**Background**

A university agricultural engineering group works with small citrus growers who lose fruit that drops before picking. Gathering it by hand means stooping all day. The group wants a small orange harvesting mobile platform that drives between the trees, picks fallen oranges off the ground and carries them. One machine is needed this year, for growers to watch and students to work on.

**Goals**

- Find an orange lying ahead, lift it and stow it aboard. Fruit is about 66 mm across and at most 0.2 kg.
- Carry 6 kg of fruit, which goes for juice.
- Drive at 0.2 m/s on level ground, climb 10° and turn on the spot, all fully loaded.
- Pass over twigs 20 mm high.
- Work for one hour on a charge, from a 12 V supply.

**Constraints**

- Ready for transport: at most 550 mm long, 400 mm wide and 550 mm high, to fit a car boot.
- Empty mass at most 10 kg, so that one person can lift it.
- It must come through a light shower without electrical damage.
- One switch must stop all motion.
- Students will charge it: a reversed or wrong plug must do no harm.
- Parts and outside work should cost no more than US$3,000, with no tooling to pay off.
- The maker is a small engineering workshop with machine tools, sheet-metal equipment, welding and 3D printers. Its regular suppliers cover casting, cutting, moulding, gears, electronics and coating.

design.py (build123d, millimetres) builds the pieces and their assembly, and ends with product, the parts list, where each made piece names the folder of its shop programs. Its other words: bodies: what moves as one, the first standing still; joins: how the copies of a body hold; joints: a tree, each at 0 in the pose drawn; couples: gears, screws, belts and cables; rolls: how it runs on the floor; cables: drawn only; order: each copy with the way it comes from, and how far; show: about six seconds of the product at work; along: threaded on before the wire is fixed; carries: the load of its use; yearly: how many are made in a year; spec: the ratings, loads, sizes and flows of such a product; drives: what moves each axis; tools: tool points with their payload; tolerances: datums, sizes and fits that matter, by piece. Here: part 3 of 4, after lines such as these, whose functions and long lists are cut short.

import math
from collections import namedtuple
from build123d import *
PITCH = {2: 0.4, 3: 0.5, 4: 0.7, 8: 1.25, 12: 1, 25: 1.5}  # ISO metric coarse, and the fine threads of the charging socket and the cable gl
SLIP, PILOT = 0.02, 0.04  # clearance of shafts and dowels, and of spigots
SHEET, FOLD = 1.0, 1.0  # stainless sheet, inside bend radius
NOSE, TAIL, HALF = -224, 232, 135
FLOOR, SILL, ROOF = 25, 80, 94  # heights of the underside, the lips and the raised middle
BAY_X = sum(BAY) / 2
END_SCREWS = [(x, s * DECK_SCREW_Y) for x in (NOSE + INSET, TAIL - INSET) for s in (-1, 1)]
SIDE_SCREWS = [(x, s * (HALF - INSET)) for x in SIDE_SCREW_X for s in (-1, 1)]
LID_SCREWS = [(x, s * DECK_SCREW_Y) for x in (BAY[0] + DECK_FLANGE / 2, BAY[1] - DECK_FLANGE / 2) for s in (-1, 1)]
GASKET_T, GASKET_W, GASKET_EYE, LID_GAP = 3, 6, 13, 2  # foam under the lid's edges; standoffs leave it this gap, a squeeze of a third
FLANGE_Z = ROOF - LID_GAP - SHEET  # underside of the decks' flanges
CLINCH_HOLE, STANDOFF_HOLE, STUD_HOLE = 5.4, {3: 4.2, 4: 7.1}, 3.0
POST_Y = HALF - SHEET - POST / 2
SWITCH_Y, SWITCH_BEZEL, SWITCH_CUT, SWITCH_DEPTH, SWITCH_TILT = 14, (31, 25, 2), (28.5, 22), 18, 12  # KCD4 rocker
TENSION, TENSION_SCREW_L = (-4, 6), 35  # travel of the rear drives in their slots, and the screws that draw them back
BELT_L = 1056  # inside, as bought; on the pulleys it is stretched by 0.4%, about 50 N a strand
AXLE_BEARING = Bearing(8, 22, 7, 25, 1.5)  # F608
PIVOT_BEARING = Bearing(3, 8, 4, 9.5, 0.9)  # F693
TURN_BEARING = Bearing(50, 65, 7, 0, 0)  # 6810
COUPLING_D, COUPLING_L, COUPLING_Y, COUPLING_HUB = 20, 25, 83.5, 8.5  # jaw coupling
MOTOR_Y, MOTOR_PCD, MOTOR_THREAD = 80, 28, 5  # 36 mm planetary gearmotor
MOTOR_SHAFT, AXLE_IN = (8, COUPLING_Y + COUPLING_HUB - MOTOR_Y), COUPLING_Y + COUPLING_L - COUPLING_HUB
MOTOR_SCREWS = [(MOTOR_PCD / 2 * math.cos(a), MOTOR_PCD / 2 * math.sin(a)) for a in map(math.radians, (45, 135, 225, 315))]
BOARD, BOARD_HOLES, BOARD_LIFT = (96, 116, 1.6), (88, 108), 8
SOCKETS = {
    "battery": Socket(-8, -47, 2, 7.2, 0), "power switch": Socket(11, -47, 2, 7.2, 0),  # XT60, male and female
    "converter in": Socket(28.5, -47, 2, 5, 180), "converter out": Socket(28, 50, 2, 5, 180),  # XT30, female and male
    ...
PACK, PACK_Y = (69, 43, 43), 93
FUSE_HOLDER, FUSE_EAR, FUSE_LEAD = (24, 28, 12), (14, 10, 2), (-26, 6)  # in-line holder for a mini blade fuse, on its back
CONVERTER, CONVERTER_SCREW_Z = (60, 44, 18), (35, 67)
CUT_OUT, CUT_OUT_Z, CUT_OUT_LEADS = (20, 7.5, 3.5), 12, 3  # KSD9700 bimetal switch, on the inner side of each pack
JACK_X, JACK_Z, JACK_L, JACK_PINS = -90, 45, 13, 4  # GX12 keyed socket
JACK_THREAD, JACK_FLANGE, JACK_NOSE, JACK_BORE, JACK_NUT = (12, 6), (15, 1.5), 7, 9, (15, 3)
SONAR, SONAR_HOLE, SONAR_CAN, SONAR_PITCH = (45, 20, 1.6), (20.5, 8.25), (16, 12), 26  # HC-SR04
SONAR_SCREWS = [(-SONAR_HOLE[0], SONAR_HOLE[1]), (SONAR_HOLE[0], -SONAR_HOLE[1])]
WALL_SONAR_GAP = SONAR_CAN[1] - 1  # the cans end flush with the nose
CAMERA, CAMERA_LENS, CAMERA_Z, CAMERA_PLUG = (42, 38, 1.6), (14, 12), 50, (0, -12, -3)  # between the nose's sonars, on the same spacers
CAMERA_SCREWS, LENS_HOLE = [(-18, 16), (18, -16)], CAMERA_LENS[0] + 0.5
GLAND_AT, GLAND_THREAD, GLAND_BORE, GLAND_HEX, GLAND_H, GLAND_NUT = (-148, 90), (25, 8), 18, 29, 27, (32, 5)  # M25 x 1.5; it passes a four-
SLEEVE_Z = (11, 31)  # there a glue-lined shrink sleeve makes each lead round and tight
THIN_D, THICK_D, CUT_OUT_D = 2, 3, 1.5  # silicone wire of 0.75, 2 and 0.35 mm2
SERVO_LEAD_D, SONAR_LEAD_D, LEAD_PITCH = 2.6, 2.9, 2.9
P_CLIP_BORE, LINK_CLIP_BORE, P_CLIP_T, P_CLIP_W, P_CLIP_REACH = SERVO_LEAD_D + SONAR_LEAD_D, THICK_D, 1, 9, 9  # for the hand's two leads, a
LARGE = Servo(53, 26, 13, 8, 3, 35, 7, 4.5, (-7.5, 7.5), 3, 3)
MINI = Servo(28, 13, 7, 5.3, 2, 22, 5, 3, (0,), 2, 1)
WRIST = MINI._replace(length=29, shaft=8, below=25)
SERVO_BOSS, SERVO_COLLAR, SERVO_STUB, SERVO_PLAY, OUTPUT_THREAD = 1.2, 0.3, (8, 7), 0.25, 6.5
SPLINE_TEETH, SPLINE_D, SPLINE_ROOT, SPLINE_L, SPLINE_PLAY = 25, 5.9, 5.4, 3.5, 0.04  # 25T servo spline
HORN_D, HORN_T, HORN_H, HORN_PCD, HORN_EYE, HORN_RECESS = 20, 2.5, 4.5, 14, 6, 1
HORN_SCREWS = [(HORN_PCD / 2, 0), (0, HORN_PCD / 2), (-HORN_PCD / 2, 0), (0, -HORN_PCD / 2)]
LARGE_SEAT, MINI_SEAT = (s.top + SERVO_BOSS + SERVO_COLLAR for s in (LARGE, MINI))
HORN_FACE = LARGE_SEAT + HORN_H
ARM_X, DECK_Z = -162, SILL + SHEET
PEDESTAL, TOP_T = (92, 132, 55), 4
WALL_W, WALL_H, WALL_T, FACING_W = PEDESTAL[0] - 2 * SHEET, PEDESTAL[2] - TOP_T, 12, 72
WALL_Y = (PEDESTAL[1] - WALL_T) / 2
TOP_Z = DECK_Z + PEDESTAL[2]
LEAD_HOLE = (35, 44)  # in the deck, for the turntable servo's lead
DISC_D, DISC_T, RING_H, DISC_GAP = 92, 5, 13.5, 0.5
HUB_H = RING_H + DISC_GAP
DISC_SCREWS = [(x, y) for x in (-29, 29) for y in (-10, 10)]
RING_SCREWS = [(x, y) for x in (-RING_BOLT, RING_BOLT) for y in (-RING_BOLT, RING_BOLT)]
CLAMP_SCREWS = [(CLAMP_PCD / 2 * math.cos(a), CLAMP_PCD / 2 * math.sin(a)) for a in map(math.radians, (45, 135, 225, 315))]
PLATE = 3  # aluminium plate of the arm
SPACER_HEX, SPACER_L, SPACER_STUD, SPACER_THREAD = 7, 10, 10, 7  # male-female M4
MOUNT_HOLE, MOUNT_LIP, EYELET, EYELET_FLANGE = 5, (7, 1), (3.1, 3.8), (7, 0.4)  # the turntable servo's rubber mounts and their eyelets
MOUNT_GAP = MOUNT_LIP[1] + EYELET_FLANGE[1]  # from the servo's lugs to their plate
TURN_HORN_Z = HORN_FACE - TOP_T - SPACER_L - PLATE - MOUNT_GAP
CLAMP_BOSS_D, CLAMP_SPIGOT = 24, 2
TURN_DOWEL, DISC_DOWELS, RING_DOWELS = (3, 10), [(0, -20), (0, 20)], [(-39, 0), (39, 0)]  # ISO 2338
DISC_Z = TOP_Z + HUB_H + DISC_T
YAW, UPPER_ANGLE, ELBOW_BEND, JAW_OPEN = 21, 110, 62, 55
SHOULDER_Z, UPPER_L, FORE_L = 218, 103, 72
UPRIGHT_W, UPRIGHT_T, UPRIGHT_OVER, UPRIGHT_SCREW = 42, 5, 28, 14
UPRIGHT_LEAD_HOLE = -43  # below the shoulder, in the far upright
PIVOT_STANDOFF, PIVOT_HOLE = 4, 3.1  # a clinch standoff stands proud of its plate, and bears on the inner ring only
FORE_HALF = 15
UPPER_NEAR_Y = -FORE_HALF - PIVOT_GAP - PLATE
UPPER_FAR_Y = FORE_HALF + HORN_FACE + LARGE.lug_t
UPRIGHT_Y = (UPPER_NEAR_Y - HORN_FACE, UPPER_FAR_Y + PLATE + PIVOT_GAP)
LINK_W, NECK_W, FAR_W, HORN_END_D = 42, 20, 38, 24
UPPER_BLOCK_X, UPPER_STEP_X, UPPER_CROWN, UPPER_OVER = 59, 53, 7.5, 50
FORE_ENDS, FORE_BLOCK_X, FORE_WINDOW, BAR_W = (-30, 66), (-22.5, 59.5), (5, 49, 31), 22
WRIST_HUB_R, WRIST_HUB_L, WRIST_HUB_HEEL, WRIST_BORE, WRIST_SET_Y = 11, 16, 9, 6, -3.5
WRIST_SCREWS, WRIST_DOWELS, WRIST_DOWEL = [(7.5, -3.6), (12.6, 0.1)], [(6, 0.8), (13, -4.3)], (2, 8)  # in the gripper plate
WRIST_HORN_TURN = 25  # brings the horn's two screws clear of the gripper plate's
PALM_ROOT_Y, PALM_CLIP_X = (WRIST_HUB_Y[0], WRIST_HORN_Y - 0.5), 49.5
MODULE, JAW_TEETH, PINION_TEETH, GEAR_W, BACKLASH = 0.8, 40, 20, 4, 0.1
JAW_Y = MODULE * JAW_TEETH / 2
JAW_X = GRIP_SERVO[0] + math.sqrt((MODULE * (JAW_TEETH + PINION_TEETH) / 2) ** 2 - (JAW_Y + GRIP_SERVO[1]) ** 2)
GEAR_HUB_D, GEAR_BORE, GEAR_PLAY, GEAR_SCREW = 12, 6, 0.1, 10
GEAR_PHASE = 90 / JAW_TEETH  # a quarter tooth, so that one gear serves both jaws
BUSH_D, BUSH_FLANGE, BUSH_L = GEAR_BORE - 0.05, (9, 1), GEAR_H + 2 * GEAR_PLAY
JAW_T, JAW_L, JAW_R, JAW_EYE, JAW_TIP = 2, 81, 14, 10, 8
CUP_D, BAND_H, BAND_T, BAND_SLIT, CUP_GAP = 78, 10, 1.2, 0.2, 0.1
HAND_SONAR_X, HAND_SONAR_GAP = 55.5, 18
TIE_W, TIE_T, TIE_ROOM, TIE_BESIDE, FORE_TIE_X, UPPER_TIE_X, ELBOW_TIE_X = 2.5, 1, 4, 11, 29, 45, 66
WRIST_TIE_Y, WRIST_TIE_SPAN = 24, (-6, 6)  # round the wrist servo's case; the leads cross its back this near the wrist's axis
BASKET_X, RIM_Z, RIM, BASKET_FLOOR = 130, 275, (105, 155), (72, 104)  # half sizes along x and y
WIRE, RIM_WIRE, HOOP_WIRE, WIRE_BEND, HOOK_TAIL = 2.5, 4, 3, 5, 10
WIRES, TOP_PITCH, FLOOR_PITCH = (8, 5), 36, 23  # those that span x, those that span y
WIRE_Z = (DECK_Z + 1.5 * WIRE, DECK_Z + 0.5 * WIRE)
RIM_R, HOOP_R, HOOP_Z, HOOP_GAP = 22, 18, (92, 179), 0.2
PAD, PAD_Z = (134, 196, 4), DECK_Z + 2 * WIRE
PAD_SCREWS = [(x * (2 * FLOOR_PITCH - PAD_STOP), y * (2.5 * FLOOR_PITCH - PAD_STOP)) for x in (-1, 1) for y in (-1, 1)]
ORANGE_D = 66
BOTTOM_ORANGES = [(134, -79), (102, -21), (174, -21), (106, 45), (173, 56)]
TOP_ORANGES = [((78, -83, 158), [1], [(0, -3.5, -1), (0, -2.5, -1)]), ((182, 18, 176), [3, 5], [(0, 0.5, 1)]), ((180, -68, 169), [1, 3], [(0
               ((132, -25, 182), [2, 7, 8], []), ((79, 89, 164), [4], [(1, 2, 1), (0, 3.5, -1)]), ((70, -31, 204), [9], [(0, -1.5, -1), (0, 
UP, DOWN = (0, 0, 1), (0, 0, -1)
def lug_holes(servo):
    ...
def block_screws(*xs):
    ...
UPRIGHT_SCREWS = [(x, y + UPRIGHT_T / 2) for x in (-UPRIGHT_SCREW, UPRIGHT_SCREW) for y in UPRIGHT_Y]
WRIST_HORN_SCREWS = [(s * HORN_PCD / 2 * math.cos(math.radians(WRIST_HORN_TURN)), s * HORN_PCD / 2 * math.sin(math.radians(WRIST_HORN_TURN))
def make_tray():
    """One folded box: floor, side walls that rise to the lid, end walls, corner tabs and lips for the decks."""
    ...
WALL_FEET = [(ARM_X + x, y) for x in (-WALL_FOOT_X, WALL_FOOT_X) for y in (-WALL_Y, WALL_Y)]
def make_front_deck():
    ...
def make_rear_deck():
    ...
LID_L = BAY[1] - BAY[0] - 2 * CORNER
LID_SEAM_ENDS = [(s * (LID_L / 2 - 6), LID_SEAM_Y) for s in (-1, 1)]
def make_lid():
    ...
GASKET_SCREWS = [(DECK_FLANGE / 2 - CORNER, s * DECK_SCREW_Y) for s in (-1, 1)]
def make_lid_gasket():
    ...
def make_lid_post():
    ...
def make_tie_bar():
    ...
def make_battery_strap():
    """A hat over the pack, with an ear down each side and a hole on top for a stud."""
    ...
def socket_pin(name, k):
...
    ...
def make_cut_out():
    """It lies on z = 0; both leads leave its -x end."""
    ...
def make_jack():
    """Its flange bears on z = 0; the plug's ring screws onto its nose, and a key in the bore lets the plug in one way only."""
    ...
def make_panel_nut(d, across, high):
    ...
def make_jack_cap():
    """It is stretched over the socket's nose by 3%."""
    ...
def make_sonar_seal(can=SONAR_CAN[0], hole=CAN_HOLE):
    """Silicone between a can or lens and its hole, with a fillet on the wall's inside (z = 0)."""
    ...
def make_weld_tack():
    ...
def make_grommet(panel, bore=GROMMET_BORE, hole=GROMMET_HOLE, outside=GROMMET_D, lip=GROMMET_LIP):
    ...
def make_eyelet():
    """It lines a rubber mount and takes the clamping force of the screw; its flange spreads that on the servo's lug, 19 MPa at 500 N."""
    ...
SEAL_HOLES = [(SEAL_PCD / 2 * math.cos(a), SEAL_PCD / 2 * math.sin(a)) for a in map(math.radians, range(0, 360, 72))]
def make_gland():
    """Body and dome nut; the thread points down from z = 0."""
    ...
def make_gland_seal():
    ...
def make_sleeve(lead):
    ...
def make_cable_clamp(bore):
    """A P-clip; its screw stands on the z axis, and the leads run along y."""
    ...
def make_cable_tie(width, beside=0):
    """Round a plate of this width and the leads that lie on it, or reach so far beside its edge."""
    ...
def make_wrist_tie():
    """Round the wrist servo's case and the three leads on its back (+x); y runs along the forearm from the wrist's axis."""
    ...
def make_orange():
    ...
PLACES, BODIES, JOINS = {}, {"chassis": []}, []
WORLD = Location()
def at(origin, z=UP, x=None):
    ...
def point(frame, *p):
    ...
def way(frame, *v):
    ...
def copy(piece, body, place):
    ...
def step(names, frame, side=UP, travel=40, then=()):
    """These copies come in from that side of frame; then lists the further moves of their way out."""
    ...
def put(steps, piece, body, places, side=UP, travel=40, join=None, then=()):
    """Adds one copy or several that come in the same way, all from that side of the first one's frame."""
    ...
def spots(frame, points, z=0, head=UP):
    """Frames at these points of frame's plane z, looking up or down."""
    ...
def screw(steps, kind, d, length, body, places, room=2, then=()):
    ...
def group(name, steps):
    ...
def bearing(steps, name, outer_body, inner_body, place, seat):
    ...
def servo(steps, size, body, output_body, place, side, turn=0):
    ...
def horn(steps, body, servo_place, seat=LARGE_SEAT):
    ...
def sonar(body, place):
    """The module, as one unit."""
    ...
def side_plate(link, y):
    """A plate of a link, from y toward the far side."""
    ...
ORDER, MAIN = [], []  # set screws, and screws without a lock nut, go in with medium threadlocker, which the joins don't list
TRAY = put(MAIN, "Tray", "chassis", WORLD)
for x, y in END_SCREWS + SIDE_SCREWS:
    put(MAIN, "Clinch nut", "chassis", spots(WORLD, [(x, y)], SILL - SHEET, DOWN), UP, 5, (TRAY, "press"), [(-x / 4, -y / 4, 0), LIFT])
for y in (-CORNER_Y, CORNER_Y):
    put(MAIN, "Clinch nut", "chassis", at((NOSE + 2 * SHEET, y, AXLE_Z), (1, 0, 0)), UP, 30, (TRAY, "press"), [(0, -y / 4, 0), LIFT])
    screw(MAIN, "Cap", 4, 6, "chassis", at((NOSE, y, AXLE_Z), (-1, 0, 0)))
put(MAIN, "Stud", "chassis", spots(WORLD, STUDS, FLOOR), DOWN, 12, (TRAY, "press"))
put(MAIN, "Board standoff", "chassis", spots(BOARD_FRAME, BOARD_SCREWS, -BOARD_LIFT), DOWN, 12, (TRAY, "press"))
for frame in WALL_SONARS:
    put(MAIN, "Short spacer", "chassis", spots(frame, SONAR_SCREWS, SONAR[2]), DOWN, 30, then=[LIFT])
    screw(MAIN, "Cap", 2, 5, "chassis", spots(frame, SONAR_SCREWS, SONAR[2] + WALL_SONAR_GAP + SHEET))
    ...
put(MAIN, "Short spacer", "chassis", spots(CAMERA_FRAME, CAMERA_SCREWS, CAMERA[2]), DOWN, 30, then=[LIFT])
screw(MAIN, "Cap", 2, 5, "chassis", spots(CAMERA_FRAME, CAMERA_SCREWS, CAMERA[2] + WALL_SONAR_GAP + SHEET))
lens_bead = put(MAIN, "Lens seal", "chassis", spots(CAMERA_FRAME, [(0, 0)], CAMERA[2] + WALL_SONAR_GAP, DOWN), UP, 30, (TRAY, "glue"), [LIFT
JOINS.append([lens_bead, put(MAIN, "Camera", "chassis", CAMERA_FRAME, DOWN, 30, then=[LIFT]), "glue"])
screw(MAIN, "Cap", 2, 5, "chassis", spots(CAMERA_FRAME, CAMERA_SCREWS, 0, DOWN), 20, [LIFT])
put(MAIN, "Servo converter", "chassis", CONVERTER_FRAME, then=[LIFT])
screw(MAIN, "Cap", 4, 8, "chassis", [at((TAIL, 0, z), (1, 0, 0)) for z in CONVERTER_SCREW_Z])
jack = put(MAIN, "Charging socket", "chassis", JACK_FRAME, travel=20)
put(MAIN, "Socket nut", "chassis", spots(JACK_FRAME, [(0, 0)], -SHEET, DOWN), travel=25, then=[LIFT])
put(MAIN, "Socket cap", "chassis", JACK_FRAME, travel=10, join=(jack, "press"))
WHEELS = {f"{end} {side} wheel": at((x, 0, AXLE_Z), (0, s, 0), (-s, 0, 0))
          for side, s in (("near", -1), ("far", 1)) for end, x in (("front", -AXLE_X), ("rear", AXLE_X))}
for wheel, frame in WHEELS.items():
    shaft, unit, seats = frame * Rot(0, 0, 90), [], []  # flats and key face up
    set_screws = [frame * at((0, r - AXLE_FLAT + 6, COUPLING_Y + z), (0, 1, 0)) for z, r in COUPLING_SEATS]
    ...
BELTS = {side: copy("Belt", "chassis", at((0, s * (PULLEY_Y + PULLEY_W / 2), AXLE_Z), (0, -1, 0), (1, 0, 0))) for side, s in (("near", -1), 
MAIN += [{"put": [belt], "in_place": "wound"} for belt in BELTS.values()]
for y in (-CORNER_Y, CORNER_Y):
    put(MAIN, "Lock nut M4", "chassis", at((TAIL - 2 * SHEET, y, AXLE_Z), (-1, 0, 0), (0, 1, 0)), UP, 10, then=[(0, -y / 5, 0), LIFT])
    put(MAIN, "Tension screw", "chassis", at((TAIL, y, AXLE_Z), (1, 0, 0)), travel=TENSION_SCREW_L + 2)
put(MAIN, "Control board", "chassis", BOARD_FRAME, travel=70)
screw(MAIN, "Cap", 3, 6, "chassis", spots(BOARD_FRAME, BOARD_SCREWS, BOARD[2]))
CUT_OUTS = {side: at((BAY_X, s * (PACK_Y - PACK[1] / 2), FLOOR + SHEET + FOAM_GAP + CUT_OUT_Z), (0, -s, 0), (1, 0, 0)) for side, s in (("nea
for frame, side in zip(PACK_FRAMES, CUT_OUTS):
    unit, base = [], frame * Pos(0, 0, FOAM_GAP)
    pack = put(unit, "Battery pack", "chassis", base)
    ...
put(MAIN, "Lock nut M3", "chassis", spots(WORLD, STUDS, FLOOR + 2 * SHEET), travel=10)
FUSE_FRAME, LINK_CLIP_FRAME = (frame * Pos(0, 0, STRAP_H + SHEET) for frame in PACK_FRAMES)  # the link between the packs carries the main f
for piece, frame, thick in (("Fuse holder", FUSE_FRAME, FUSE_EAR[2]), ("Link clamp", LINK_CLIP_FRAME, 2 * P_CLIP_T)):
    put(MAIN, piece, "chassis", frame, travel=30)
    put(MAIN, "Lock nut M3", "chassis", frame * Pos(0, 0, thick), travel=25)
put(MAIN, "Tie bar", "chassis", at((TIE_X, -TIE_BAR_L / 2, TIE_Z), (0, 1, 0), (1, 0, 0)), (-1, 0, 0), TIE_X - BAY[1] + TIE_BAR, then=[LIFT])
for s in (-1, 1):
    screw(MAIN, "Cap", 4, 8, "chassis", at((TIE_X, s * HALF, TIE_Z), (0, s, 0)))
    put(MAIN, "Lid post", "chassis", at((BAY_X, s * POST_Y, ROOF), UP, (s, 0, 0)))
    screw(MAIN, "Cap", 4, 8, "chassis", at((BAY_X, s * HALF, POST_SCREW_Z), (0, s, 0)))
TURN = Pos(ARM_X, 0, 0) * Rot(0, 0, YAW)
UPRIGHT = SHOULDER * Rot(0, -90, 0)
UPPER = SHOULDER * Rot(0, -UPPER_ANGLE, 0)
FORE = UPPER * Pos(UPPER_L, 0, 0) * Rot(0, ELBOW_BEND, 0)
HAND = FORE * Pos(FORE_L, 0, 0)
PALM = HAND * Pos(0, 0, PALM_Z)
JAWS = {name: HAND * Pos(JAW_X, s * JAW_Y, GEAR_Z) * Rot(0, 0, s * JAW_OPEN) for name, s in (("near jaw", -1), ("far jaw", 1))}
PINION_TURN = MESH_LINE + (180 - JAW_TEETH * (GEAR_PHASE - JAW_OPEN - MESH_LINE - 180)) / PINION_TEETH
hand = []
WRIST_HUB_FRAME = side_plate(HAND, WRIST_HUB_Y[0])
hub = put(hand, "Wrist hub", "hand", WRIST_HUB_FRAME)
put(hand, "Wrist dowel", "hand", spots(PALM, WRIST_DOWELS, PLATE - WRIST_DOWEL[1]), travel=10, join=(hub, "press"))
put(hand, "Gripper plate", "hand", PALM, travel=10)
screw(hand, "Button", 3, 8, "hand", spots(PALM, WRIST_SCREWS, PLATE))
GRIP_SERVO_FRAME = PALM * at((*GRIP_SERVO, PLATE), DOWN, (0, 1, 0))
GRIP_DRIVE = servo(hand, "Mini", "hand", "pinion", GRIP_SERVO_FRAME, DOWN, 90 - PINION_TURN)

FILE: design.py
screw(hand, "Cap", 2, 5, "hand", spots(GRIP_SERVO_FRAME, lug_holes(MINI), -MINI.lug_t, DOWN))
HAND_SONAR = PALM * Pos(HAND_SONAR_X, 0, PLATE + HAND_SONAR_GAP)
put(hand, "Long spacer", "hand", spots(HAND_SONAR, SONAR_SCREWS, -HAND_SONAR_GAP), travel=20)
screw(hand, "Cap", 2, 8, "hand", spots(HAND_SONAR, SONAR_SCREWS, -HAND_SONAR_GAP - PLATE, DOWN))
PINION = put(hand, "Pinion", "pinion", GRIP_SERVO_FRAME * Pos(0, 0, MINI_SEAT) * Rot(0, 0, 90 - PINION_TURN), travel=15)
put(hand, "Horn screw", "pinion", GRIP_SERVO_FRAME * Pos(0, 0, MINI_SEAT + GEAR_W), travel=10)
GEARS = {}
for (jaw, frame), s in zip(JAWS.items(), (-1, 1)):
    finger, unit = frame * Pos(0, 0, -JAW_T / 2) * Rot(90 - 90 * s, 0, 0), []
    cup = finger * at((JAW_L, BAND_Y, 0), (0, 1, 0), (1, 0, 0))
    band = put(unit, "Cup band", jaw, cup)
    put(unit, "Jaw", jaw, finger * Pos(0, 0, -JAW_T / 2), (-1, 0, 0), 20, (band, "weld"))  # TIG
    put(unit, "Strainer bowl", jaw, cup * Pos(0, 0, BAND_H), travel=10, join=(band, "weld"))  # spot welds round the hem
    GEARS[jaw] = put(unit, "Jaw gear", jaw, frame * Rot(0, 0, GEAR_PHASE), travel=20)
    screw(unit, "Button", 3, 6, jaw, spots(frame, [(-GEAR_SCREW, 0), (GEAR_SCREW, 0)], -JAW_T, DOWN))
    hand.append(step(group(jaw, unit), frame, DOWN, 100))
    pivot = PALM * Pos(JAW_X, s * JAW_Y, 0)
    put(hand, "Jaw bush", "hand", pivot * Pos(0, 0, -BUSH_L - BUSH_FLANGE[1]), DOWN, 15)
    screw(hand, "Cap", 3, 20, "hand", pivot * Pos(0, 0, PLATE))
    put(hand, "Lock nut M3", "hand", spots(pivot, [(0, 0)], -BUSH_L - BUSH_FLANGE[1], DOWN), travel=15)
P_CLIP_FRAME = PALM * Pos(PALM_CLIP_X, 0, PLATE) * Rot(0, 0, 180)  # it is wrapped round the hand's two leads before its screw goes in
put(hand, "Cable clamp", "hand", P_CLIP_FRAME, travel=25)
screw(hand, "Cap", 3, 6, "hand", P_CLIP_FRAME * Pos(0, 0, 2 * P_CLIP_T))
hand.append(step(sonar("hand", HAND_SONAR), HAND_SONAR))
screw(hand, "Cap", 2, 5, "hand", spots(HAND_SONAR, SONAR_SCREWS, SONAR[2]))
hand = group("gripper", hand)

# Forearm; the wrist servo sits behind its far plate
fore, far, near = [], side_plate(FORE, FORE_HALF - PLATE), side_plate(FORE, -FORE_HALF)
FORE_FAR = put(fore, "Forearm far plate", "forearm", far)
WRIST_SERVO_FRAME = far * at((FORE_L, 0, PLATE), DOWN, (-1, 0, 0))
WRIST_DRIVE = servo(fore, "Wrist", "forearm", "hand", WRIST_SERVO_FRAME, DOWN, 180 - WRIST_HORN_TURN)
screw(fore, "Cap", 2, 5, "forearm", spots(WRIST_SERVO_FRAME, lug_holes(WRIST), -WRIST.lug_t, DOWN), 25)
horn(fore, "hand", WRIST_SERVO_FRAME * Rot(0, 0, 180 - WRIST_HORN_TURN), MINI_SEAT)
put(fore, "Forearm block", "forearm", near * Pos(FORE_BLOCK_X[0], 0, PLATE), DOWN)
fore.append(step(hand, far, DOWN, 5, [way(far, 60, 0, 0)]))
screw(fore, "Countersunk", 3, 14, "hand", spots(WRIST_HUB_FRAME, WRIST_HORN_SCREWS, 0, DOWN))
unit, flange = [], near * Pos(FORE_L, 0, 2 * PLATE + PIVOT_BEARING.flange_t)
block = put(unit, "Wrist block", "forearm", near * Pos(FORE_BLOCK_X[1], 0, PLATE))
bearing(unit, "Pivot bearing", "forearm", "hand", spots(flange, [(0, 0)], 0, DOWN)[0], block)
put(unit, "Wrist pin", "hand", flange, travel=25)
screw(unit, "Cap", 3, 10, "hand", spots(flange, [(0, 0)], -PIVOT_BEARING.width, DOWN))
fore.append(step(group("wrist block", unit), near, DOWN, 60))
screw(fore, "Countersunk", 4, 10, "forearm", spots(far, block_screws(*FORE_BLOCK_X), PLATE))
# The pin finds its own depth in the hub, whatever the servo's height, and is locked last
screw(fore, "Set", 3, 6, "hand", HAND * at((0, WRIST_SET_Y, -(WRIST_BORE - SLIP) / 2 - 6), DOWN), 6)
fore = group("forearm", fore)

# Upper arm, far half, with the forearm on the elbow horn
upper, upper_far, upper_near = [], side_plate(UPPER, UPPER_FAR_Y), side_plate(UPPER, UPPER_NEAR_Y)
UPPER_FAR = put(upper, "Upper arm far plate", "upper arm", upper_far)
put(upper, "Pivot standoff", "upper arm", upper_far, DOWN, 10, (UPPER_FAR, "press"))
ELBOW_SERVO_FRAME = upper_far * at((UPPER_L, 0, -LARGE.lug_t), DOWN, (1, 0, 0))
ELBOW_DRIVE = servo(upper, "Large", "upper arm", "forearm", ELBOW_SERVO_FRAME, UP, -ELBOW_BEND)
screw(upper, "Cap", 3, 10, "upper arm", spots(ELBOW_SERVO_FRAME, lug_holes(LARGE)))
put(upper, "Lock nut M3", "upper arm", spots(ELBOW_SERVO_FRAME, lug_holes(LARGE), -LARGE.lug_t - PLATE, DOWN), travel=10)
horn(upper, "forearm", ELBOW_SERVO_FRAME * Rot(0, 0, -ELBOW_BEND))
upper.append(step(fore, far, DOWN, 100))
screw(upper, "Cap", 3, 6, "forearm", spots(far, HORN_SCREWS, 0, DOWN))
unit = []
plate = put(unit, "Forearm near plate", "forearm", near)
put(unit, "Pivot standoff", "forearm", spots(near, [(0, 0)], PLATE, DOWN), DOWN, 10, (plate, "press"))
upper.append(step(group("forearm near plate", unit), near, DOWN, 10))
screw(upper, "Countersunk", 4, 10, "forearm", spots(near, block_screws(*FORE_BLOCK_X), 0, DOWN))
put(upper, "Upper arm block", "upper arm", upper_near * Pos(UPPER_BLOCK_X, 0, PLATE), DOWN)
screw(upper, "Countersunk", 4, 10, "upper arm", spots(upper_far, block_screws(UPPER_BLOCK_X), PLATE))
upper = group("upper arm", upper)

# Shoulder
arm, near_upright, far_upright = [], side_plate(UPRIGHT, UPRIGHT_Y[0]), side_plate(UPRIGHT, UPRIGHT_Y[1])
put(arm, "Near upright", "turntable", near_upright)
SHOULDER_SERVO_FRAME = near_upright * Rot(0, 0, 180)
SHOULDER_DRIVE = servo(arm, "Large", "turntable", "upper arm", SHOULDER_SERVO_FRAME, DOWN, 270 - UPPER_ANGLE)
screw(arm, "Cap", 3, 8, "turntable", spots(SHOULDER_SERVO_FRAME, lug_holes(LARGE), -LARGE.lug_t, DOWN))
horn(arm, "upper arm", SHOULDER_SERVO_FRAME * Rot(0, 0, 270 - UPPER_ANGLE))
UPPER_NEAR = put(arm, "Upper arm near plate", "upper arm", upper_near)
screw(arm, "Cap", 3, 6, "upper arm", spots(upper_near, HORN_SCREWS, PLATE))
bearing(arm, "Pivot bearing", "upper arm", "forearm", spots(upper_near, [(UPPER_L, 0)], PLATE + PIVOT_BEARING.flange_t, DOWN)[0], UPPER_NEAR)
arm.append(step(upper, upper_near, UP, 100))
screw(arm, "Countersunk", 4, 10, "upper arm", spots(upper_near, block_screws(UPPER_BLOCK_X), 0, DOWN))
screw(arm, "Cap", 3, 8, "forearm", spots(near, [(0, 0)], PLATE - PIVOT_STANDOFF - PIVOT_BEARING.width, DOWN))
unit = []
upright = put(unit, "Far upright", "turntable", far_upright)
bearing(unit, "Pivot bearing", "turntable", "upper arm", far_upright * Pos(0, 0, -PIVOT_BEARING.flange_t), upright)
put(unit, "Thick grommet", "turntable", far_upright * Pos(UPRIGHT_LEAD_HOLE, 0, 0), travel=10, join=(upright, "snap"))
arm.append(step(group("far upright", unit), far_upright))
screw(arm, "Cap", 3, 8, "upper arm", upper_far * Pos(0, 0, PIVOT_STANDOFF + PIVOT_BEARING.width))
DISC = TURN * Pos(0, 0, DISC_Z - DISC_T)
put(arm, "Turntable disc", "turntable", DISC, DOWN)
screw(arm, "Countersunk", 3, 12, "turntable", spots(DISC, UPRIGHT_SCREWS, 0, DOWN))
arm = group("arm", arm)

# Turntable: a large bearing clamped between rings. Its servo hangs below on rubber mounts; the horn centres it, and its plate is tightened last
table, TOP, HUB = [], Pos(ARM_X, 0, TOP_Z), TURN * Pos(0, 0, TOP_Z)
ring = put(table, "Bearing ring", "chassis", TOP)
put(table, "Turntable dowel", "chassis", spots(TOP, RING_DOWELS, -TOP_T), DOWN, 12, (ring, "press"))
inner = bearing(table, "Turntable bearing", "chassis", "turntable", TOP, ring)
hub = put(table, "Turntable hub", "turntable", HUB, join=(inner, "press"))
put(table, "Turntable dowel", "turntable", spots(HUB, DISC_DOWELS, HUB_H + DISC_T - TURN_DOWEL[1]), travel=12, join=(hub, "press"))
put(table, "Clamp disc", "turntable", HUB, DOWN)
screw(table, "Button", 3, 8, "turntable", spots(HUB, CLAMP_SCREWS, -PLATE, DOWN))
put(table, "Pedestal top", "chassis", TOP * Pos(0, 0, -TOP_T), DOWN)
put(table, "Servo spacer", "chassis", spots(TOP, RING_SCREWS, -TOP_T), DOWN, 15)
unit, TURN_SERVO_FRAME = [], TOP * Pos(0, 0, TURN_HORN_Z - HORN_FACE) * Rot(0, 0, 90)
under = TURN_SERVO_FRAME * Pos(0, 0, MOUNT_GAP)
plate = put(unit, "Servo plate", "chassis", under)
for place in spots(under, lug_holes(LARGE)):
    mount = put(unit, "Servo mount", "chassis", place, travel=10, join=(plate, "snap"))
    put(unit, "Servo eyelet", "chassis", place, DOWN, 10, (mount, "press"))
TURN_DRIVE = servo(unit, "Large", "chassis", "turntable", TURN_SERVO_FRAME, DOWN, YAW - 90)
put(unit, "Washer M3", "chassis", spots(TURN_SERVO_FRAME, lug_holes(LARGE), -LARGE.lug_t, DOWN))
screw(unit, "Cap", 3, 14, "chassis", spots(TURN_SERVO_FRAME, lug_holes(LARGE), -LARGE.lug_t - LUG_WASHER[2], DOWN))
put(unit, "Washer M3", "chassis", spots(under, lug_holes(LARGE), PLATE + MOUNT_LIP[1]), travel=10)
put(unit, "Lock nut M3", "chassis", spots(under, lug_holes(LARGE), PLATE + MOUNT_LIP[1] + LUG_WASHER[2]), travel=10)
horn(unit, "turntable", TURN_SERVO_FRAME * Rot(0, 0, YAW - 90))
table.append(step(group("turntable servo", unit), TOP, DOWN))
screw(table, "Cap", 3, 10, "turntable", spots(HUB, HORN_SCREWS, CLAMP_SPIGOT), 15)
screw(table, "Cap", 4, 8, "chassis", spots(under, RING_SCREWS, 0, DOWN))
table = group("turntable", table)


def lid_seat(steps, panel, way):
    """Two standoffs in the flange of the front (-1) or rear (1) deck carry the lid; the gasket is stuck on round them."""
    frame = at((BAY_X + way * LID_L / 2, 0, FLANGE_Z), UP, (-way, 0, 0))
    put(steps, "Lid standoff", "chassis", spots(frame, GASKET_SCREWS), DOWN, 5, (panel, "press"))
    put(steps, "Lid gasket", "chassis", frame * Pos(0, 0, SHEET + (LID_GAP - GASKET_T) / 2), travel=10, join=(panel, "glue"))


# Front deck with the pedestal and the arm
front, DECK = [], Pos(0, 0, SILL)
panel = put(front, "Front deck", "chassis", DECK)
lid_seat(front, panel, -1)
put(front, "Thin grommet", "chassis", DECK * Pos(ARM_X + LEAD_HOLE[0], LEAD_HOLE[1], 0), travel=10, join=(panel, "snap"))
for s in (1, -1):
    frame = at((ARM_X, s * (WALL_Y - WALL_T / 2), DECK_Z), (0, s, 0), (-s, 0, 0))
    wall = put(front, "Pedestal wall", "chassis", frame, (0, 1, 0))
    put(front, "Pedestal facing", "chassis", frame * Pos(0, WALL_H / 2, WALL_T - SHEET), travel=10, join=(wall, "glue"))  # bonded in its recess
screw(front, "Cap", 4, 8, "chassis", spots(DECK, WALL_FEET, 0, DOWN))
front.append(step(table, TOP, UP, 70))
screw(front, "Countersunk", 4, 12, "chassis", spots(TOP, [(0, -WALL_Y), (0, WALL_Y)]))
for s in (-1, 1):
    frame = at((ARM_X + s * WALL_W / 2, 0, DECK_Z), (s, 0, 0), (0, s, 0))
    put(front, "Pedestal cover", "chassis", frame, (1, 0, 0), PEDESTAL[1] + 5)
    screw(front, "Button", 3, 6, "chassis", spots(frame, COVER_SCREWS, SHEET))
GLAND_FRAME = Pos(*GLAND_AT, DECK_Z)  # grips the arm's leads and keeps the rain out; its seal is put round them once their plugs are through
gland = [copy("Cable gland", "chassis", GLAND_FRAME), copy("Gland seal", "chassis", GLAND_FRAME)]
front.append(step(gland, GLAND_FRAME, UP, 12))
for piece, holes in (("Three-core sleeve", SEAL_HOLES[:-1]), ("Four-core sleeve", SEAL_HOLES[-1:])):
    put(front, piece, "chassis", spots(GLAND_FRAME, holes, SLEEVE_Z[0]), travel=25, join=(gland[1], "press"))
put(front, "Gland nut", "chassis", spots(GLAND_FRAME, [(0, 0)], -SHEET, DOWN), travel=12)
front.append(step(arm, TOP))
screw(front, "Cap", 4, 10, "turntable", spots(DISC, DISC_SCREWS, DISC_T))
MAIN.append(step(group("front deck", front), DECK))

# Rear deck and lid
rear = []
panel = put(rear, "Rear deck", "chassis", DECK)
lid_seat(rear, panel, 1)
PAD_FRAME = Pos(BASKET_X, 0, PAD_Z)
put(rear, "Basket standoff", "chassis", spots(PAD_FRAME, PAD_SCREWS, SILL - PAD_Z), DOWN, 10, (panel, "press"))
MAIN.append(step(group("rear deck", rear), DECK))
for x, y in END_SCREWS + SIDE_SCREWS:
    screw(MAIN, "Cap", 4, 6, "chassis", spots(WORLD, [(x, y)], DECK_Z), 40, [(x / 3, y / 3, 0)])
lid, LID = [], Pos(BAY_X, 0, ROOF)
panel = put(lid, "Lid", "chassis", LID)
put(lid, "Weld tack", "chassis", spots(LID, LID_SEAM_ENDS, SHEET), travel=10, join=(panel, "weld"))  # TIG, at each end of the seam
SWITCHES = dict(zip(("power switch", "logic switch"), spots(LID, [(0, -SWITCH_Y), (0, SWITCH_Y)], SHEET)))
for name, frame in SWITCHES.items():
    pair = [copy("Switch body", "chassis", frame), copy("Switch rocker", name, frame * Rot(0, -SWITCH_TILT, 0))]
    lid.append(step(pair, frame))
    JOINS.append([pair[0], panel, "snap"])
MAIN.append(step(group("lid", lid), LID))
screw(MAIN, "Cap", 4, 6, "chassis", spots(WORLD, LID_SCREWS + [(BAY_X, -POST_Y), (BAY_X, POST_Y)], ROOF + SHEET))

# Basket: each wire is resistance-welded to the rim and both hoops; the floor's wires only cross, caught between deck and pad.
# Rim and hoops are each butt-welded shut, which the joins don't list
basket, WIRE_COPIES = [], {}
rim = put(basket, "Basket rim", "chassis", Pos(BASKET_X, 0, RIM_Z))
for axis, kind in ((1, "Long"), (0, "Cross")):
    for k in WIRE_STEPS[axis]:
        frame = Pos(BASKET_X, 0, WIRE_Z[axis]) * Rot(0, 0, 90 * axis) * Pos(0, k * FLOOR_PITCH, 0) * Rot(-math.degrees(wire_lean(axis, k)), 0, 0)
        WIRE_COPIES[axis, k] = put(basket, f"{kind} wire {'ABCD'[int(abs(k))]}", "chassis", frame, travel=220, join=(rim, "weld")), frame
for name, z in (("Middle hoop", HOOP_Z[1]), ("Bottom hoop", HOOP_Z[0])):
    ring = put(basket, name, "chassis", Pos(BASKET_X, 0, z), DOWN, 110)
    JOINS += [[ring, wire, "weld"] for wire, _ in WIRE_COPIES.values()]
MAIN.append(step(group("basket", basket), WORLD))
PAD_COPY = put(MAIN, "Basket pad", "chassis", PAD_FRAME, travel=200)
screw(MAIN, "Countersunk", 4, 10, "chassis", spots(PAD_FRAME, PAD_SCREWS, PAD[2]))

# Ties for the arm's leads: round the wrist servo, on the inner face of the forearm's bar, and on the outer faces of the upper arm
for piece, body, plate, place in (("Wrist cable tie", "forearm", WRIST_DRIVE[0], FORE * at((FORE_L, WRIST_TIE_Y, 0), (0, 1, 0), UP)),
                                  ("Forearm cable tie", "forearm", FORE_FAR, far * at((FORE_TIE_X, 0, PLATE), (-1, 0, 0), (0, 1, 0))),
                                  ("Upper arm cable tie", "upper arm", UPPER_NEAR, upper_near * at((UPPER_TIE_X, 0, PLATE), (1, 0, 0), (0, -1, 0))),
                                  ("Elbow cable tie", "upper arm", UPPER_FAR, upper_far * at((ELBOW_TIE_X, 0, 0), (1, 0, 0), (0, 1, 0)))):
    tie = copy(piece, body, place)
    MAIN.append({"put": [tie], "in_place": "tied"})
    JOINS.append([tie, plate, "tie"])


def settle(centre, supports):
    """Where an orange comes to touch its supports: (point, direction of a wire or none, radius)."""
    for _ in range(100):
        for start, along, radius in supports:
            nearest = start + along * (centre - start).dot(along)
            centre = nearest + (centre - nearest).normalized() * (radius + ORANGE_D / 2)
    return centre


def wire_leg(axis, k, side):
    frame, slope = WIRE_COPIES[axis, k][1], wire_shape(axis, k)[2]
    return Vector(point(frame, side * BASKET_FLOOR[axis], 0, 0)), Vector(way(frame, side * math.sin(slope), 0, math.cos(slope))), WIRE / 2


# The harvest
FRUIT = [Vector(*p, PAD_Z + PAD[2] + ORANGE_D / 2) for p in BOTTOM_ORANGES]
for centre in FRUIT:
    put(MAIN, "Orange", "chassis", Pos(centre), travel=220, join=(PAD_COPY, "rests"))
for about, under, legs in TOP_ORANGES:
    FRUIT.append(settle(Vector(about), [(FRUIT[k - 1], Vector(), ORANGE_D / 2) for k in under] + [wire_leg(*leg) for leg in legs]))
    orange = put(MAIN, "Orange", "chassis", Pos(FRUIT[-1]), travel=180)
    JOINS += [[orange, f"Orange-{k}", "rests"] for k in under]  # it also leans on the wires, which the joins leave out

SCREWS = {name: (name.split()[0], *map(int, name.split("M")[-1].split("x"))) for name in PLACES if " screw M" in name}


def copies(piece, shape=None):
    shape = shape or make_screw(*SCREWS[piece])
    return [place * shape for place in PLACES[piece]]


if __name__ == "__main__":
    assembly = Compound(children=[
        *copies("Tray", make_tray()),  # Tray
        *copies("Clinch nut", make_clinch_nut()),  # Clinch nut
        *copies("Stud", make_stud()),  # Stud
        *copies("Board standoff", make_tube(3, STANDOFF_HOLE[3], BOARD_LIFT)),  # Board standoff
        *copies("Short spacer", make_hex_spacer(WALL_SONAR_GAP)),  # Short spacer
        *copies("Sonar seal", make_sonar_seal()),  # Sonar seal
        *copies("Sonar board", make_sonar_board()),  # Sonar board
        *copies("Sonar can", make_sonar_can()),  # Sonar can
        *copies("Lens seal", make_sonar_seal(CAMERA_LENS[0], LENS_HOLE)),  # Lens seal
        *copies("Camera", make_camera()),  # Camera
        *copies("Servo converter", make_converter()),  # Servo converter
        *copies("Charging socket", make_jack()),  # Charging socket
        *copies("Socket nut", make_panel_nut(JACK_THREAD[0], *JACK_NUT)),  # Socket nut
        *copies("Socket cap", make_jack_cap()),  # Socket cap
        *copies("Bearing housing", make_bearing_housing()),  # Bearing housing
        *copies("Axle bearing outer ring", make_outer_ring(AXLE_BEARING)),  # Axle bearing outer ring
        *copies("Axle bearing inner ring", make_inner_ring(AXLE_BEARING)),  # Axle bearing inner ring
        *copies("Axle", make_axle()),  # Axle
        *copies("E-clip", make_e_clip()),  # E-clip
        *copies("Housing bolt", make_housing_bolt()),  # Housing bolt
        *copies("Coupling", make_coupling()),  # Coupling
        *copies("Coupling spider", make_coupling_spider()),  # Coupling spider
        *copies("Motor bracket", make_motor_bracket()),  # Motor bracket
        *copies("Gearmotor", make_gearmotor()),  # Gearmotor
        *copies("Gearmotor shaft", make_motor_shaft()),  # Gearmotor shaft
        *copies("Key", make_key()),  # Key
        *copies("Pulley", make_pulley()),  # Pulley
        *copies("Washer M8", make_tube(*WASHER)),  # Washer M8
        *copies("Lock nut M8", make_lock_nut(8)),  # Lock nut M8
        *copies("Belt", make_belt()),  # Belt
        *copies("Lock nut M4", make_lock_nut(4)),  # Lock nut M4
        *copies("Tension screw", make_screw("Cap", 4, TENSION_SCREW_L)),  # Tension screw
        *copies("Control board", make_control_board()),  # Control board
        *copies("Battery pack", make_battery_pack()),  # Battery pack
        *copies("Thermal cut-out", make_cut_out()),  # Thermal cut-out
        *copies("Foam pad", make_foam_pad()),  # Foam pad
        *copies("Battery strap", make_battery_strap()),  # Battery strap
        *copies("Fuse holder", make_fuse_holder()),  # Fuse holder
        *copies("Link clamp", make_cable_clamp(LINK_CLIP_BORE)),  # Link clamp
        *copies("Lock nut M3", make_lock_nut(3)),  # Lock nut M3
        *copies("Tie bar", make_tie_bar()),  # Tie bar
        *copies("Lid post", make_lid_post()),  # Lid post
        *copies("Gripper plate", make_gripper_plate()),  # Gripper plate
        *copies("Wrist hub", make_wrist_hub()),  # Wrist hub
        *copies("Wrist dowel", make_dowel(*WRIST_DOWEL)),  # Wrist dowel
        *copies("Mini servo", make_servo(MINI)),  # Mini servo
        *copies("Mini servo output", make_servo_output()),  # Mini servo output
        *copies("Long spacer", make_hex_spacer(HAND_SONAR_GAP)),  # Long spacer
        *copies("Pinion", make_pinion()),  # Pinion
        *copies("Horn screw", make_horn_screw()),  # Horn screw
        *copies("Cup band", make_cup_band()),  # Cup band
        *copies("Jaw", make_jaw()),  # Jaw
        *copies("Strainer bowl", make_strainer_bowl()),  # Strainer bowl
        *copies("Jaw gear", make_jaw_gear()),  # Jaw gear
        *copies("Jaw bush", make_jaw_bush()),  # Jaw bush
        *copies("Cable clamp", make_cable_clamp(P_CLIP_BORE)),  # Cable clamp
        *copies("Forearm far plate", make_forearm_far_plate()),  # Forearm far plate
        *copies("Wrist servo", make_servo(WRIST)),  # Wrist servo
        *copies("Wrist servo output", make_servo_output()),  # Wrist servo output
        *copies("Forearm block", make_forearm_block()),  # Forearm block
        *copies("Wrist pin", make_wrist_pin()),  # Wrist pin
        *copies("Wrist block", make_wrist_block()),  # Wrist block
        *copies("Pivot bearing outer ring", make_outer_ring(PIVOT_BEARING)),  # Pivot bearing outer ring
        *copies("Pivot bearing inner ring", make_inner_ring(PIVOT_BEARING)),  # Pivot bearing inner ring
        *copies("Upper arm far plate", make_upper_arm_far_plate()),  # Upper arm far plate
        *copies("Pivot standoff", make_tube(3, STANDOFF_HOLE[3], PIVOT_STANDOFF)),  # Pivot standoff
        *copies("Large servo", make_servo(LARGE)),  # Large servo
        *copies("Large servo output", make_servo_output()),  # Large servo output
        *copies("Servo horn", make_horn()),  # Servo horn
        *copies("Forearm near plate", make_forearm_near_plate()),  # Forearm near plate
        *copies("Upper arm block", make_upper_arm_block()),  # Upper arm block
        *copies("Near upright", make_near_upright()),  # Near upright
        *copies("Upper arm near plate", make_upper_arm_near_plate()),  # Upper arm near plate
        *copies("Far upright", make_far_upright()),  # Far upright
        *copies("Thick grommet", make_grommet(UPRIGHT_T)),  # Thick grommet
        *copies("Turntable disc", make_turntable_disc()),  # Turntable disc
        *copies("Bearing ring", make_bearing_ring()),  # Bearing ring
        *copies("Turntable dowel", make_dowel(*TURN_DOWEL)),  # Turntable dowel
        *copies("Turntable bearing outer ring", make_outer_ring(TURN_BEARING)),  # Turntable bearing outer ring
        *copies("Turntable bearing inner ring", make_inner_ring(TURN_BEARING)),  # Turntable bearing inner ring
        *copies("Turntable hub", make_turntable_hub()),  # Turntable hub
        *copies("Clamp disc", make_clamp_disc()),  # Clamp disc
        *copies("Pedestal top", make_pedestal_top()),  # Pedestal top
        *copies("Servo spacer", make_servo_spacer()),  # Servo spacer
        *copies("Servo plate", make_servo_plate()),  # Servo plate
        *copies("Servo mount", make_grommet(PLATE, EYELET[1], MOUNT_HOLE, *MOUNT_LIP)),  # Servo mount
        *copies("Servo eyelet", make_eyelet()),  # Servo eyelet
        *copies("Washer M3", make_tube(*LUG_WASHER)),  # Washer M3
        *copies("Front deck", make_front_deck()),  # Front deck
        *copies("Lid standoff", make_tube(4, STANDOFF_HOLE[4], SHEET + LID_GAP)),  # Lid standoff
        *copies("Lid gasket", make_lid_gasket()),  # Lid gasket
        *copies("Thin grommet", make_grommet(SHEET)),  # Thin grommet
        *copies("Cable gland", make_gland()),  # Cable gland
        *copies("Gland seal", make_gland_seal()),  # Gland seal
        *copies("Gland nut", make_panel_nut(GLAND_THREAD[0], *GLAND_NUT)),  # Gland nut
        *copies("Three-core sleeve", make_sleeve(SERVO_LEAD_D)),  # Three-core sleeve
        *copies("Four-core sleeve", make_sleeve(SONAR_LEAD_D)),  # Four-core sleeve
        *copies("Pedestal wall", make_pedestal_wall()),  # Pedestal wall
        *copies("Pedestal facing", make_pedestal_facing()),  # Pedestal facing
        *copies("Pedestal cover", make_pedestal_cover()),  # Pedestal cover
        *copies("Rear deck", make_rear_deck()),  # Rear deck
        *copies("Basket standoff", make_tube(4, STANDOFF_HOLE[4], PAD_Z - SILL)),  # Basket standoff
        *copies("Lid", make_lid()),  # Lid
        *copies("Weld tack", make_weld_tack()),  # Weld tack
        *copies("Switch body", make_switch_body()),  # Switch body
        *copies("Switch rocker", make_rocker()),  # Switch rocker
        *copies("Basket rim", make_basket_rim()),  # Basket rim
        *copies("Long wire C", make_long_wire_c()),  # Long wire C
        *copies("Long wire B", make_long_wire_b()),  # Long wire B
        *copies("Long wire A", make_long_wire_a()),  # Long wire A
        *copies("Cross wire D", make_cross_wire_d()),  # Cross wire D
        *copies("Cross wire C", make_cross_wire_c()),  # Cross wire C
        *copies("Cross wire B", make_cross_wire_b()),  # Cross wire B
        *copies("Cross wire A", make_cross_wire_a()),  # Cross wire A
        *copies("Middle hoop", make_middle_hoop()),  # Middle hoop
        *copies("Bottom hoop", make_bottom_hoop()),  # Bottom hoop
        *copies("Basket pad", make_basket_pad()),  # Basket pad
        *copies("Wrist cable tie", make_wrist_tie()),  # Wrist cable tie
        *copies("Forearm cable tie", make_cable_tie(BAR_W)),  # Forearm cable tie

        *copies("Upper arm cable tie", make_cable_tie(NECK_W, TIE_BESIDE)),  # Upper arm cable tie
        *copies("Elbow cable tie", make_cable_tie(FAR_W)),  # Elbow cable tie
        *copies("Orange", make_orange()),  # Orange
        *copies("Button screw M3x6"),  # Button screw M3x6
        *copies("Button screw M3x8"),  # Button screw M3x8
        *copies("Button screw M4x8"),  # Button screw M4x8
        *copies("Cap screw M2x5"),  # Cap screw M2x5
        *copies("Cap screw M2x8"),  # Cap screw M2x8
        *copies("Cap screw M3x10"),  # Cap screw M3x10
        *copies("Cap screw M3x14"),  # Cap screw M3x14
        *copies("Cap screw M3x20"),  # Cap screw M3x20
        *copies("Cap screw M3x6"),  # Cap screw M3x6
        *copies("Cap screw M3x8"),  # Cap screw M3x8
        *copies("Cap screw M4x10"),  # Cap screw M4x10
        *copies("Cap screw M4x6"),  # Cap screw M4x6
        *copies("Cap screw M4x8"),  # Cap screw M4x8
        *copies("Countersunk screw M3x12"),  # Countersunk screw M3x12
        *copies("Countersunk screw M3x14"),  # Countersunk screw M3x14
        *copies("Countersunk screw M4x10"),  # Countersunk screw M4x10
        *copies("Countersunk screw M4x12"),  # Countersunk screw M4x12
        *copies("Set screw M3x6"),  # Set screw M3x6
        *copies("Set screw M4x6"),  # Set screw M4x6
    ])

STAINLESS = ("stainless steel 304", "stainless steel")
ALUMINIUM = ("aluminium 6061-T6", "aluminium")
MADE = {
    STAINLESS: ["Tray", "Front deck", "Rear deck", "Lid", "Battery strap", "Pedestal facing", "Pedestal cover", "Jaw",
                "Basket rim", "Middle hoop", "Bottom hoop", *[name for name in PLACES if " wire " in name]],
    ALUMINIUM: ["Lid post", "Tie bar", "Pulley", "Bearing housing", "Motor bracket", "Pedestal wall", "Pedestal top", "Bearing ring", "Turntable hub", "Clamp disc",
                "Servo plate", "Turntable disc", "Near upright", "Far upright", "Upper arm near plate", "Upper arm far plate", "Upper arm block",
                "Forearm near plate", "Forearm far plate", "Forearm block", "Wrist block", "Wrist hub", "Gripper plate", "Jaw gear"],
    ("stainless steel 304", "#262422 paint"): ["Cup band"],
    ("stainless steel 303", "stainless steel"): ["Axle"],
    ("brass C360", "brass"): ["Wrist pin"],
    ("phosphor bronze", "bronze"): ["Jaw bush"],
    ("PP", "black plastic"): ["Basket pad"],
    ("foam", "black rubber"): ["Lid gasket"],
    ("FR4", "green plastic"): ["Control board"],
}


def thread(d, start, end, male=False):
    return {"male": male, "d": d, "pitch": PITCH[d], "from": list(start), "to": list(end)}


def unit_part(name, material, finish, grams=None, threads=None):
    return {"bought": name, "material": material, "finish": finish, **({"grams": grams} if grams else {}), **({"threads": threads} if threads else {})}


GEARMOTOR = "36 mm planetary gear motor 12 V 72:1, 52 rpm free, rated 1.8 N m at 39 rpm and 1.4 A, shaft 8 x 12 with a flat"
COUPLING = "jaw coupling 20 x 25, bores 8 and 8, 5 N m"
LARGE_SERVO = "large metal-gear servo 53 x 26 x 42, 7.4 V 2.5 A, 3.4 N m stall, 30 rpm, 180 degrees of travel, 25T spline"
WRIST_SERVO = "high-torque titanium-gear mini servo 29 x 13 x 30, 7.4 V 1.8 A, 0.83 N m stall, 180 degrees of travel, 25T spline"  # as Hitec's D89MW
MINI_SERVO = "mini metal-gear servo 28 x 13 x 27, 7.4 V 1 A, 0.4 N m stall, 180 degrees of travel, 25T spline"
GLAND = "cable gland M25 x 1.5 with a slit seal for five leads of 4 mm"
ROCKER, SONAR_MODULE = "KCD4 rocker switch 31 x 25, 16 A", "HC-SR04 ultrasonic sensor 5 V 15 mA"
OUTPUT_THREADS = [thread(3, (0, 0, SPLINE_L), (0, 0, SPLINE_L - OUTPUT_THREAD))]
BOUGHT = {
    **{name: {"bought": f"{STANDARD[kind]} M{d}x{length}", "finish": "stainless steel"} for name, (kind, d, length) in SCREWS.items()},
    **{name: {"bought": standard, "finish": "stainless steel"} for name, standard in {
        "Lock nut M3": "ISO10511 M3", "Lock nut M4": "ISO10511 M4", "Lock nut M8": "ISO7040 M8", "Washer M3": "ISO7089 M3", "Washer M8": "ISO7089 M8", "E-clip": "DIN6799 6",
        "Clinch nut": "CLINCH M4", "Stud": "STUD M3x8", "Board standoff": "STANDOFF M3x8", "Basket standoff": "STANDOFF M4x6",
        "Lid standoff": "STANDOFF M4x3", "Pivot standoff": "STANDOFF M3x4", "Wrist dowel": "ISO2338 2x8", "Turntable dowel": "ISO2338 3x10"}.items()},
    **{f"{name} {ring} ring": unit_part(f"{size} sealed ball bearing", "bearing steel 100Cr6", "steel") for ring in ("outer", "inner") for name, size in {
        "Axle bearing": "F608-2RS 8 x 22 x 7 flanged", "Pivot bearing": "F693-2RS 3 x 8 x 4 flanged", "Turntable bearing": "6810-2RS 50 x 65 x 7"}.items()},
    "Key": unit_part("DIN 6885 A parallel key 3 x 3 x 12", "steel C45", "steel"),
    "Short spacer": unit_part("hexagon spacer M2 x 11", "brass C360", "brass", threads=[thread(2, (0, 0, 0), (0, 0, WALL_SONAR_GAP))]),
    "Long spacer": unit_part("hexagon spacer M2 x 18", "brass C360", "brass", threads=[thread(2, (0, 0, 0), (0, 0, HAND_SONAR_GAP))]),
    "Servo spacer": unit_part("male-female hexagon spacer M4 x 10", "brass C360", "brass",
                              threads=[thread(4, (0, 0, 0), (0, 0, SPACER_STUD), True), thread(4, (0, 0, -SPACER_L), (0, 0, SPACER_THREAD - SPACER_L))]),
    "Servo mount": unit_part("rubber servo grommet for a 5 mm hole in 3 mm", "rubber", "black rubber"),
    "Servo eyelet": unit_part("brass servo eyelet 3.1 x 3.8 x 5, flange 7", "brass C260", "brass"),
    "Belt": unit_part(f"endless rough-top PVC conveyor belt 24 x 4 x {BELT_L}", "rubber", "#2f4136 rubber", 100),
    "Gearmotor": unit_part(GEARMOTOR, "steel", "zinc steel", 222, [thread(3, (*p, 0), (*p, -MOTOR_THREAD)) for p in MOTOR_SCREWS]),
    "Gearmotor shaft": unit_part(GEARMOTOR, "steel", "steel", 8),
    "Coupling": unit_part(COUPLING, *ALUMINIUM, 7, [thread(4, (COUPLING_D / 2, 0, COUPLING_HUB / 2), (MOTOR_SHAFT[0] / 2, 0, COUPLING_HUB / 2))]),
    "Coupling spider": unit_part(COUPLING, "TPU", "#c0281e plastic", 1),
    "Large servo": unit_part(LARGE_SERVO, "PA6-GF30", "black plastic", 105),
    "Large servo output": unit_part(LARGE_SERVO, "steel", "brass", 3, OUTPUT_THREADS),
    "Wrist servo": unit_part(WRIST_SERVO, "PA6-GF30", "black plastic", 23),
    "Wrist servo output": unit_part(WRIST_SERVO, "steel", "brass", 3, OUTPUT_THREADS),
    "Mini servo": unit_part(MINI_SERVO, "PA6-GF30", "black plastic", 23),
    "Mini servo output": unit_part(MINI_SERVO, "steel", "brass", 3, OUTPUT_THREADS),
    "Servo horn": unit_part("25T aluminium disc horn 20 mm", "aluminium 6061-T6", "black paint", 2, [thread(3, (*p, HORN_H), (*p, HORN_H - HORN_T)) for p in HORN_SCREWS]),
    "Horn screw": unit_part("flanged button screw M3 x 6 for servo horns", *STAINLESS, threads=[thread(3, (0, 0, 0), (0, 0, -HORN_SCREW_L), True)]),
    "Housing bolt": unit_part("ISO 10644 hexagon bolt M4 x 8 with captive washer", *STAINLESS, threads=[thread(4, (0, 0, 0), (0, 0, BOLT_WASHER[1] - BOLT_L), True)]),
    "Tension screw": unit_part("socket cap screw M4 x 35, fully threaded", *STAINLESS, threads=[thread(4, (0, 0, 0), (0, 0, -TENSION_SCREW_L), True)]),
    "Pinion": unit_part("brass servo gear, module 0.8, 20 teeth, 25T spline", "brass C360", "brass"),
    "Strainer bowl": unit_part("woven stainless strainer bowl 76 mm", *STAINLESS, 6),
    "Sonar board": unit_part(SONAR_MODULE, "FR4", "#1c3f7a plastic", 5),
    "Sonar can": unit_part(SONAR_MODULE, *ALUMINIUM, 2),
    "Camera": unit_part("colour-tracking camera board 42 x 38, 5 V 140 mA, 60 degrees wide on 316 points", "FR4", "black plastic", 10),  # as Pixy2
    "Lens seal": unit_part("neutral-cure silicone sealant, as one bead", "silicone", "#9a9a9a rubber"),
    "Sonar seal": unit_part("neutral-cure silicone sealant, as one bead", "silicone", "#9a9a9a rubber"),
    "Switch body": unit_part(ROCKER, "PA6", "#2b2b2b plastic", 12),
    "Switch rocker": unit_part(ROCKER, "PC", "#e0271f plastic", 3),
    "Battery pack": unit_part("NiMH battery hump pack 6 V 3.3 Ah, five sub-C cells", "steel", "#1f5fa8 plastic", 300),
    "Servo converter": unit_part("DC-DC converter 12 V to 7.4 V 12 A, finned case", *ALUMINIUM, 75,
                                 [thread(4, (0, y, 0), (0, y, 9)) for y in (z - sum(CONVERTER_SCREW_Z) / 2 for z in CONVERTER_SCREW_Z)]),
    **{f"{link} cable tie": {**unit_part("nylon cable tie 2.5 x 120", "PA6", "#e8e2d2 plastic"), "flexible": True} for link in ("Wrist", "Forearm", "Upper arm", "Elbow")},
    "Orange": {**unit_part("orange of 66 mm", "fruit", "#a5a520 plastic", 140), "prop": True},
    "Cable clamp": unit_part("nylon P-clip cable clamp for 5.5 mm, M3", "PA6", "#e8e2d2 plastic"),
    "Link clamp": unit_part("nylon P-clip cable clamp for 3 mm, M3", "PA6", "#e8e2d2 plastic"),
    "Fuse holder": unit_part("in-line mini blade fuse holder with cap and 15 A fuse", "PA6", "black plastic", 9),
    "Cable gland": unit_part(GLAND, "PA6", "black plastic", threads=[thread(GLAND_THREAD[0], (0, 0, 0), (0, 0, -GLAND_THREAD[1]), True)]),
    "Gland seal": unit_part(GLAND, "rubber", "black rubber"),
    "Gland nut": unit_part("lock nut M25 x 1.5 for cable glands", "PA6", "black plastic", threads=[thread(GLAND_THREAD[0], (0, 0, 0), (0, 0, GLAND_NUT[1]))]),
    **{f"{cores}-core sleeve": unit_part("glue-lined heat-shrink sleeve 6/2, 20 long", "LDPE", "black plastic") for cores in ("Three", "Four")},
    "Charging socket": unit_part("GX12 keyed two-pin panel socket, 5 A", "zinc", "nickel", threads=[thread(JACK_THREAD[0], (0, 0, 0), (0, 0, -JACK_THREAD[1]), True)]),
    "Socket nut": unit_part("panel nut M12 x 1 for GX12", "brass C360", "nickel", threads=[thread(JACK_THREAD[0], (0, 0, 0), (0, 0, JACK_NUT[1]))]),
    "Socket cap": unit_part("rubber dust cap for GX12", "rubber", "black rubber"),
    "Thermal cut-out": unit_part("KSD9700 bimetal thermal cut-out, opens at 50 C, 5 A", "steel", "nickel", 2),
    "Weld tack": unit_part("308L filler wire, as one TIG tack", *STAINLESS),
    "Foam pad": unit_part("self-adhesive foam pad 30 x 18 x 2", "foam", "black rubber"),
    "Thin grommet": unit_part("rubber grommet for a 16 mm hole in 1 mm", "rubber", "black rubber"),
    "Thick grommet": unit_part("rubber grommet for a 16 mm hole in 5 mm", "rubber", "black rubber"),
}


# ---------------------------------------------------------------- cables

RED, BLACK, ORANGE, BROWN, YELLOW = (f"{colour} plastic" for colour in ("#b5301f", "#1c1c1c", "#d2691e", "#5e3420", "#d9a441"))
BOARD_TOP = FLOOR + BOARD_LIFT + BOARD[2]
BEND_RADIUS = 3.2  # diameters


def via(body, frame, p, direction):
    return [body, point(frame, *p), way(frame, *Vector(direction).normalized())]


def run(d, *corners):
    """Way-points of a wire on the chassis that runs from corner to corner and rounds each."""
    corners = [Vector(c) for c in corners]
    ways = [(end - start).normalized() for start, end in zip(corners, corners[1:])]
    reach = [0, *[BEND_RADIUS * d * math.tan(math.radians(a.get_angle(b)) / 2) for a, b in zip(ways, ways[1:])], 0]
    points = []
    for k, along in enumerate(ways):
        start, end = corners[k] + along * reach[k], corners[k + 1] - along * reach[k + 1]
        points += [via("chassis", WORLD, p, along) for p in ((start, end) if (end - start).dot(along) > 0.1 else (end if k else start,))]
    return points


def plug_in(socket, z, pin=None):
    """The last two corners of a wire: over its socket, or one pin of it, and down."""
    x, y = SOCKETS[socket][:2] if pin is None else socket_pin(socket, pin)
    return (BAY_X + x, y, z), (BAY_X + x, y, BOARD_TOP)


def cable(d, finish, through):
    CABLES.append({"d": d, "finish": finish, "through": through})


def wire(d, finish, *corners):
    cable(d, finish, run(d, *corners))


CABLES = []

# Packs in series, switches, charging socket, cut-outs, converter, motors and the sonars in the nose
PACK_END, PACK_Z, PACK_LEAD = BAY_X + PACK[0] / 2, FLOOR + SHEET + 15, 15
inner, outer, back = PACK_Y - PACK_LEAD, PACK_Y + PACK_LEAD, PACK_END - PACK[0]
wire(THICK_D, RED, (PACK_END, -inner, PACK_Z), (8, -inner, PACK_Z), (8, -inner, 63), (-30, -62, 63), *plug_in("battery", 63, 1))
wire(THICK_D, BLACK, (PACK_END, inner, PACK_Z), (10, inner, PACK_Z), (10, inner, 80), (10, -47, 80), *plug_in("battery", 80, 0))
(x, y, z), (clip_x, _, clip_z) = point(FUSE_FRAME, FUSE_LEAD[0], 0, FUSE_LEAD[1]), point(LINK_CLIP_FRAME, P_CLIP_REACH, 0, LINK_CLIP_BORE / 2 + P_CLIP_T)
wire(THICK_D, RED, (back, -outer, PACK_Z), (-102, -outer, PACK_Z), (-102, -120, z), (x, -120, z), (x, y - FUSE_HOLDER[1] / 2, z))
wire(THICK_D, RED, (x, y + FUSE_HOLDER[1] / 2, z), (x, 45, z), (clip_x, 72, clip_z), (clip_x, outer + 1, clip_z), (-102, outer, clip_z), (-102, outer, PACK_Z), (back, outer, PACK_Z))
for pin in (0, 1):
    s, colour = 2 * pin - 1, (BLACK, RED)[pin]
    for (name, frame), d, loop in zip(SWITCHES.items(), (THICK_D, THIN_D), (((20, 8 * s), (28, -22)), ((-22, -4 * s), (-24, -30)))):
        x, y, z = point(frame, *SWITCH_TAGS[2 * pin + 1], -SWITCH_DEPTH - SWITCH_TAG_L)
        wire(d, RED, (x, y, z), (x, y, 58), *[(x + dx, y + dy, 58) for dx, dy in loop], *plug_in(name, 58, pin))  # the loop lets the lid lift
    x = JACK_X + s * JACK_PINS / 2
    wire(THIN_D, colour, (x, HALF - JACK_L, JACK_Z), (x, 100, JACK_Z + 2), (x, 100, 80), (x, -25, 80), *plug_in("charger", 80, pin))
    for (side, frame), x in zip(CUT_OUTS.items(), (-70.5, -78)):
        x0, y, z = point(frame, -CUT_OUT[0] / 2, 0, CUT_OUT[2] / 2)
        x, z, level = x + s * CUT_OUT_LEADS / 2, z + s * CUT_OUT_LEADS / 2, 60 if side == "near" else 80
        wire(CUT_OUT_D, BLACK, (x0, y, z), (x, y, z), (x, y, level), *plug_in(f"{side} cut-out", level, pin))
    for name, side in (("converter in", -1), ("converter out", 1)):
        x, y = TAIL - 10 + 3 * s, side * (42 + 2 * s)
        wire(THICK_D, colour, (x, side * CONVERTER[0] / 2, 48), (x, y, 48), (x, y, 75.5), (40, y, 75.5), *plug_in(name, 73 + 2.5 * s, pin))
    for wheel, frame in WHEELS.items():
        x, y, z = point(frame, 0, s * MOTOR_TAG[0], MOTOR_Y - MOTOR_END - MOTOR_TAG[1] / 2)
        inward, level = -math.copysign(1, x), 64.3 + 1.2 * s
        wire(THIN_D, colour, (x + inward / 4, y, z), (x + 30 * inward, y, z), (x + 55 * inward, y, level), (BAY_X + 35.5 - 22 * inward, y, level), *plug_in(wheel, level, pin))
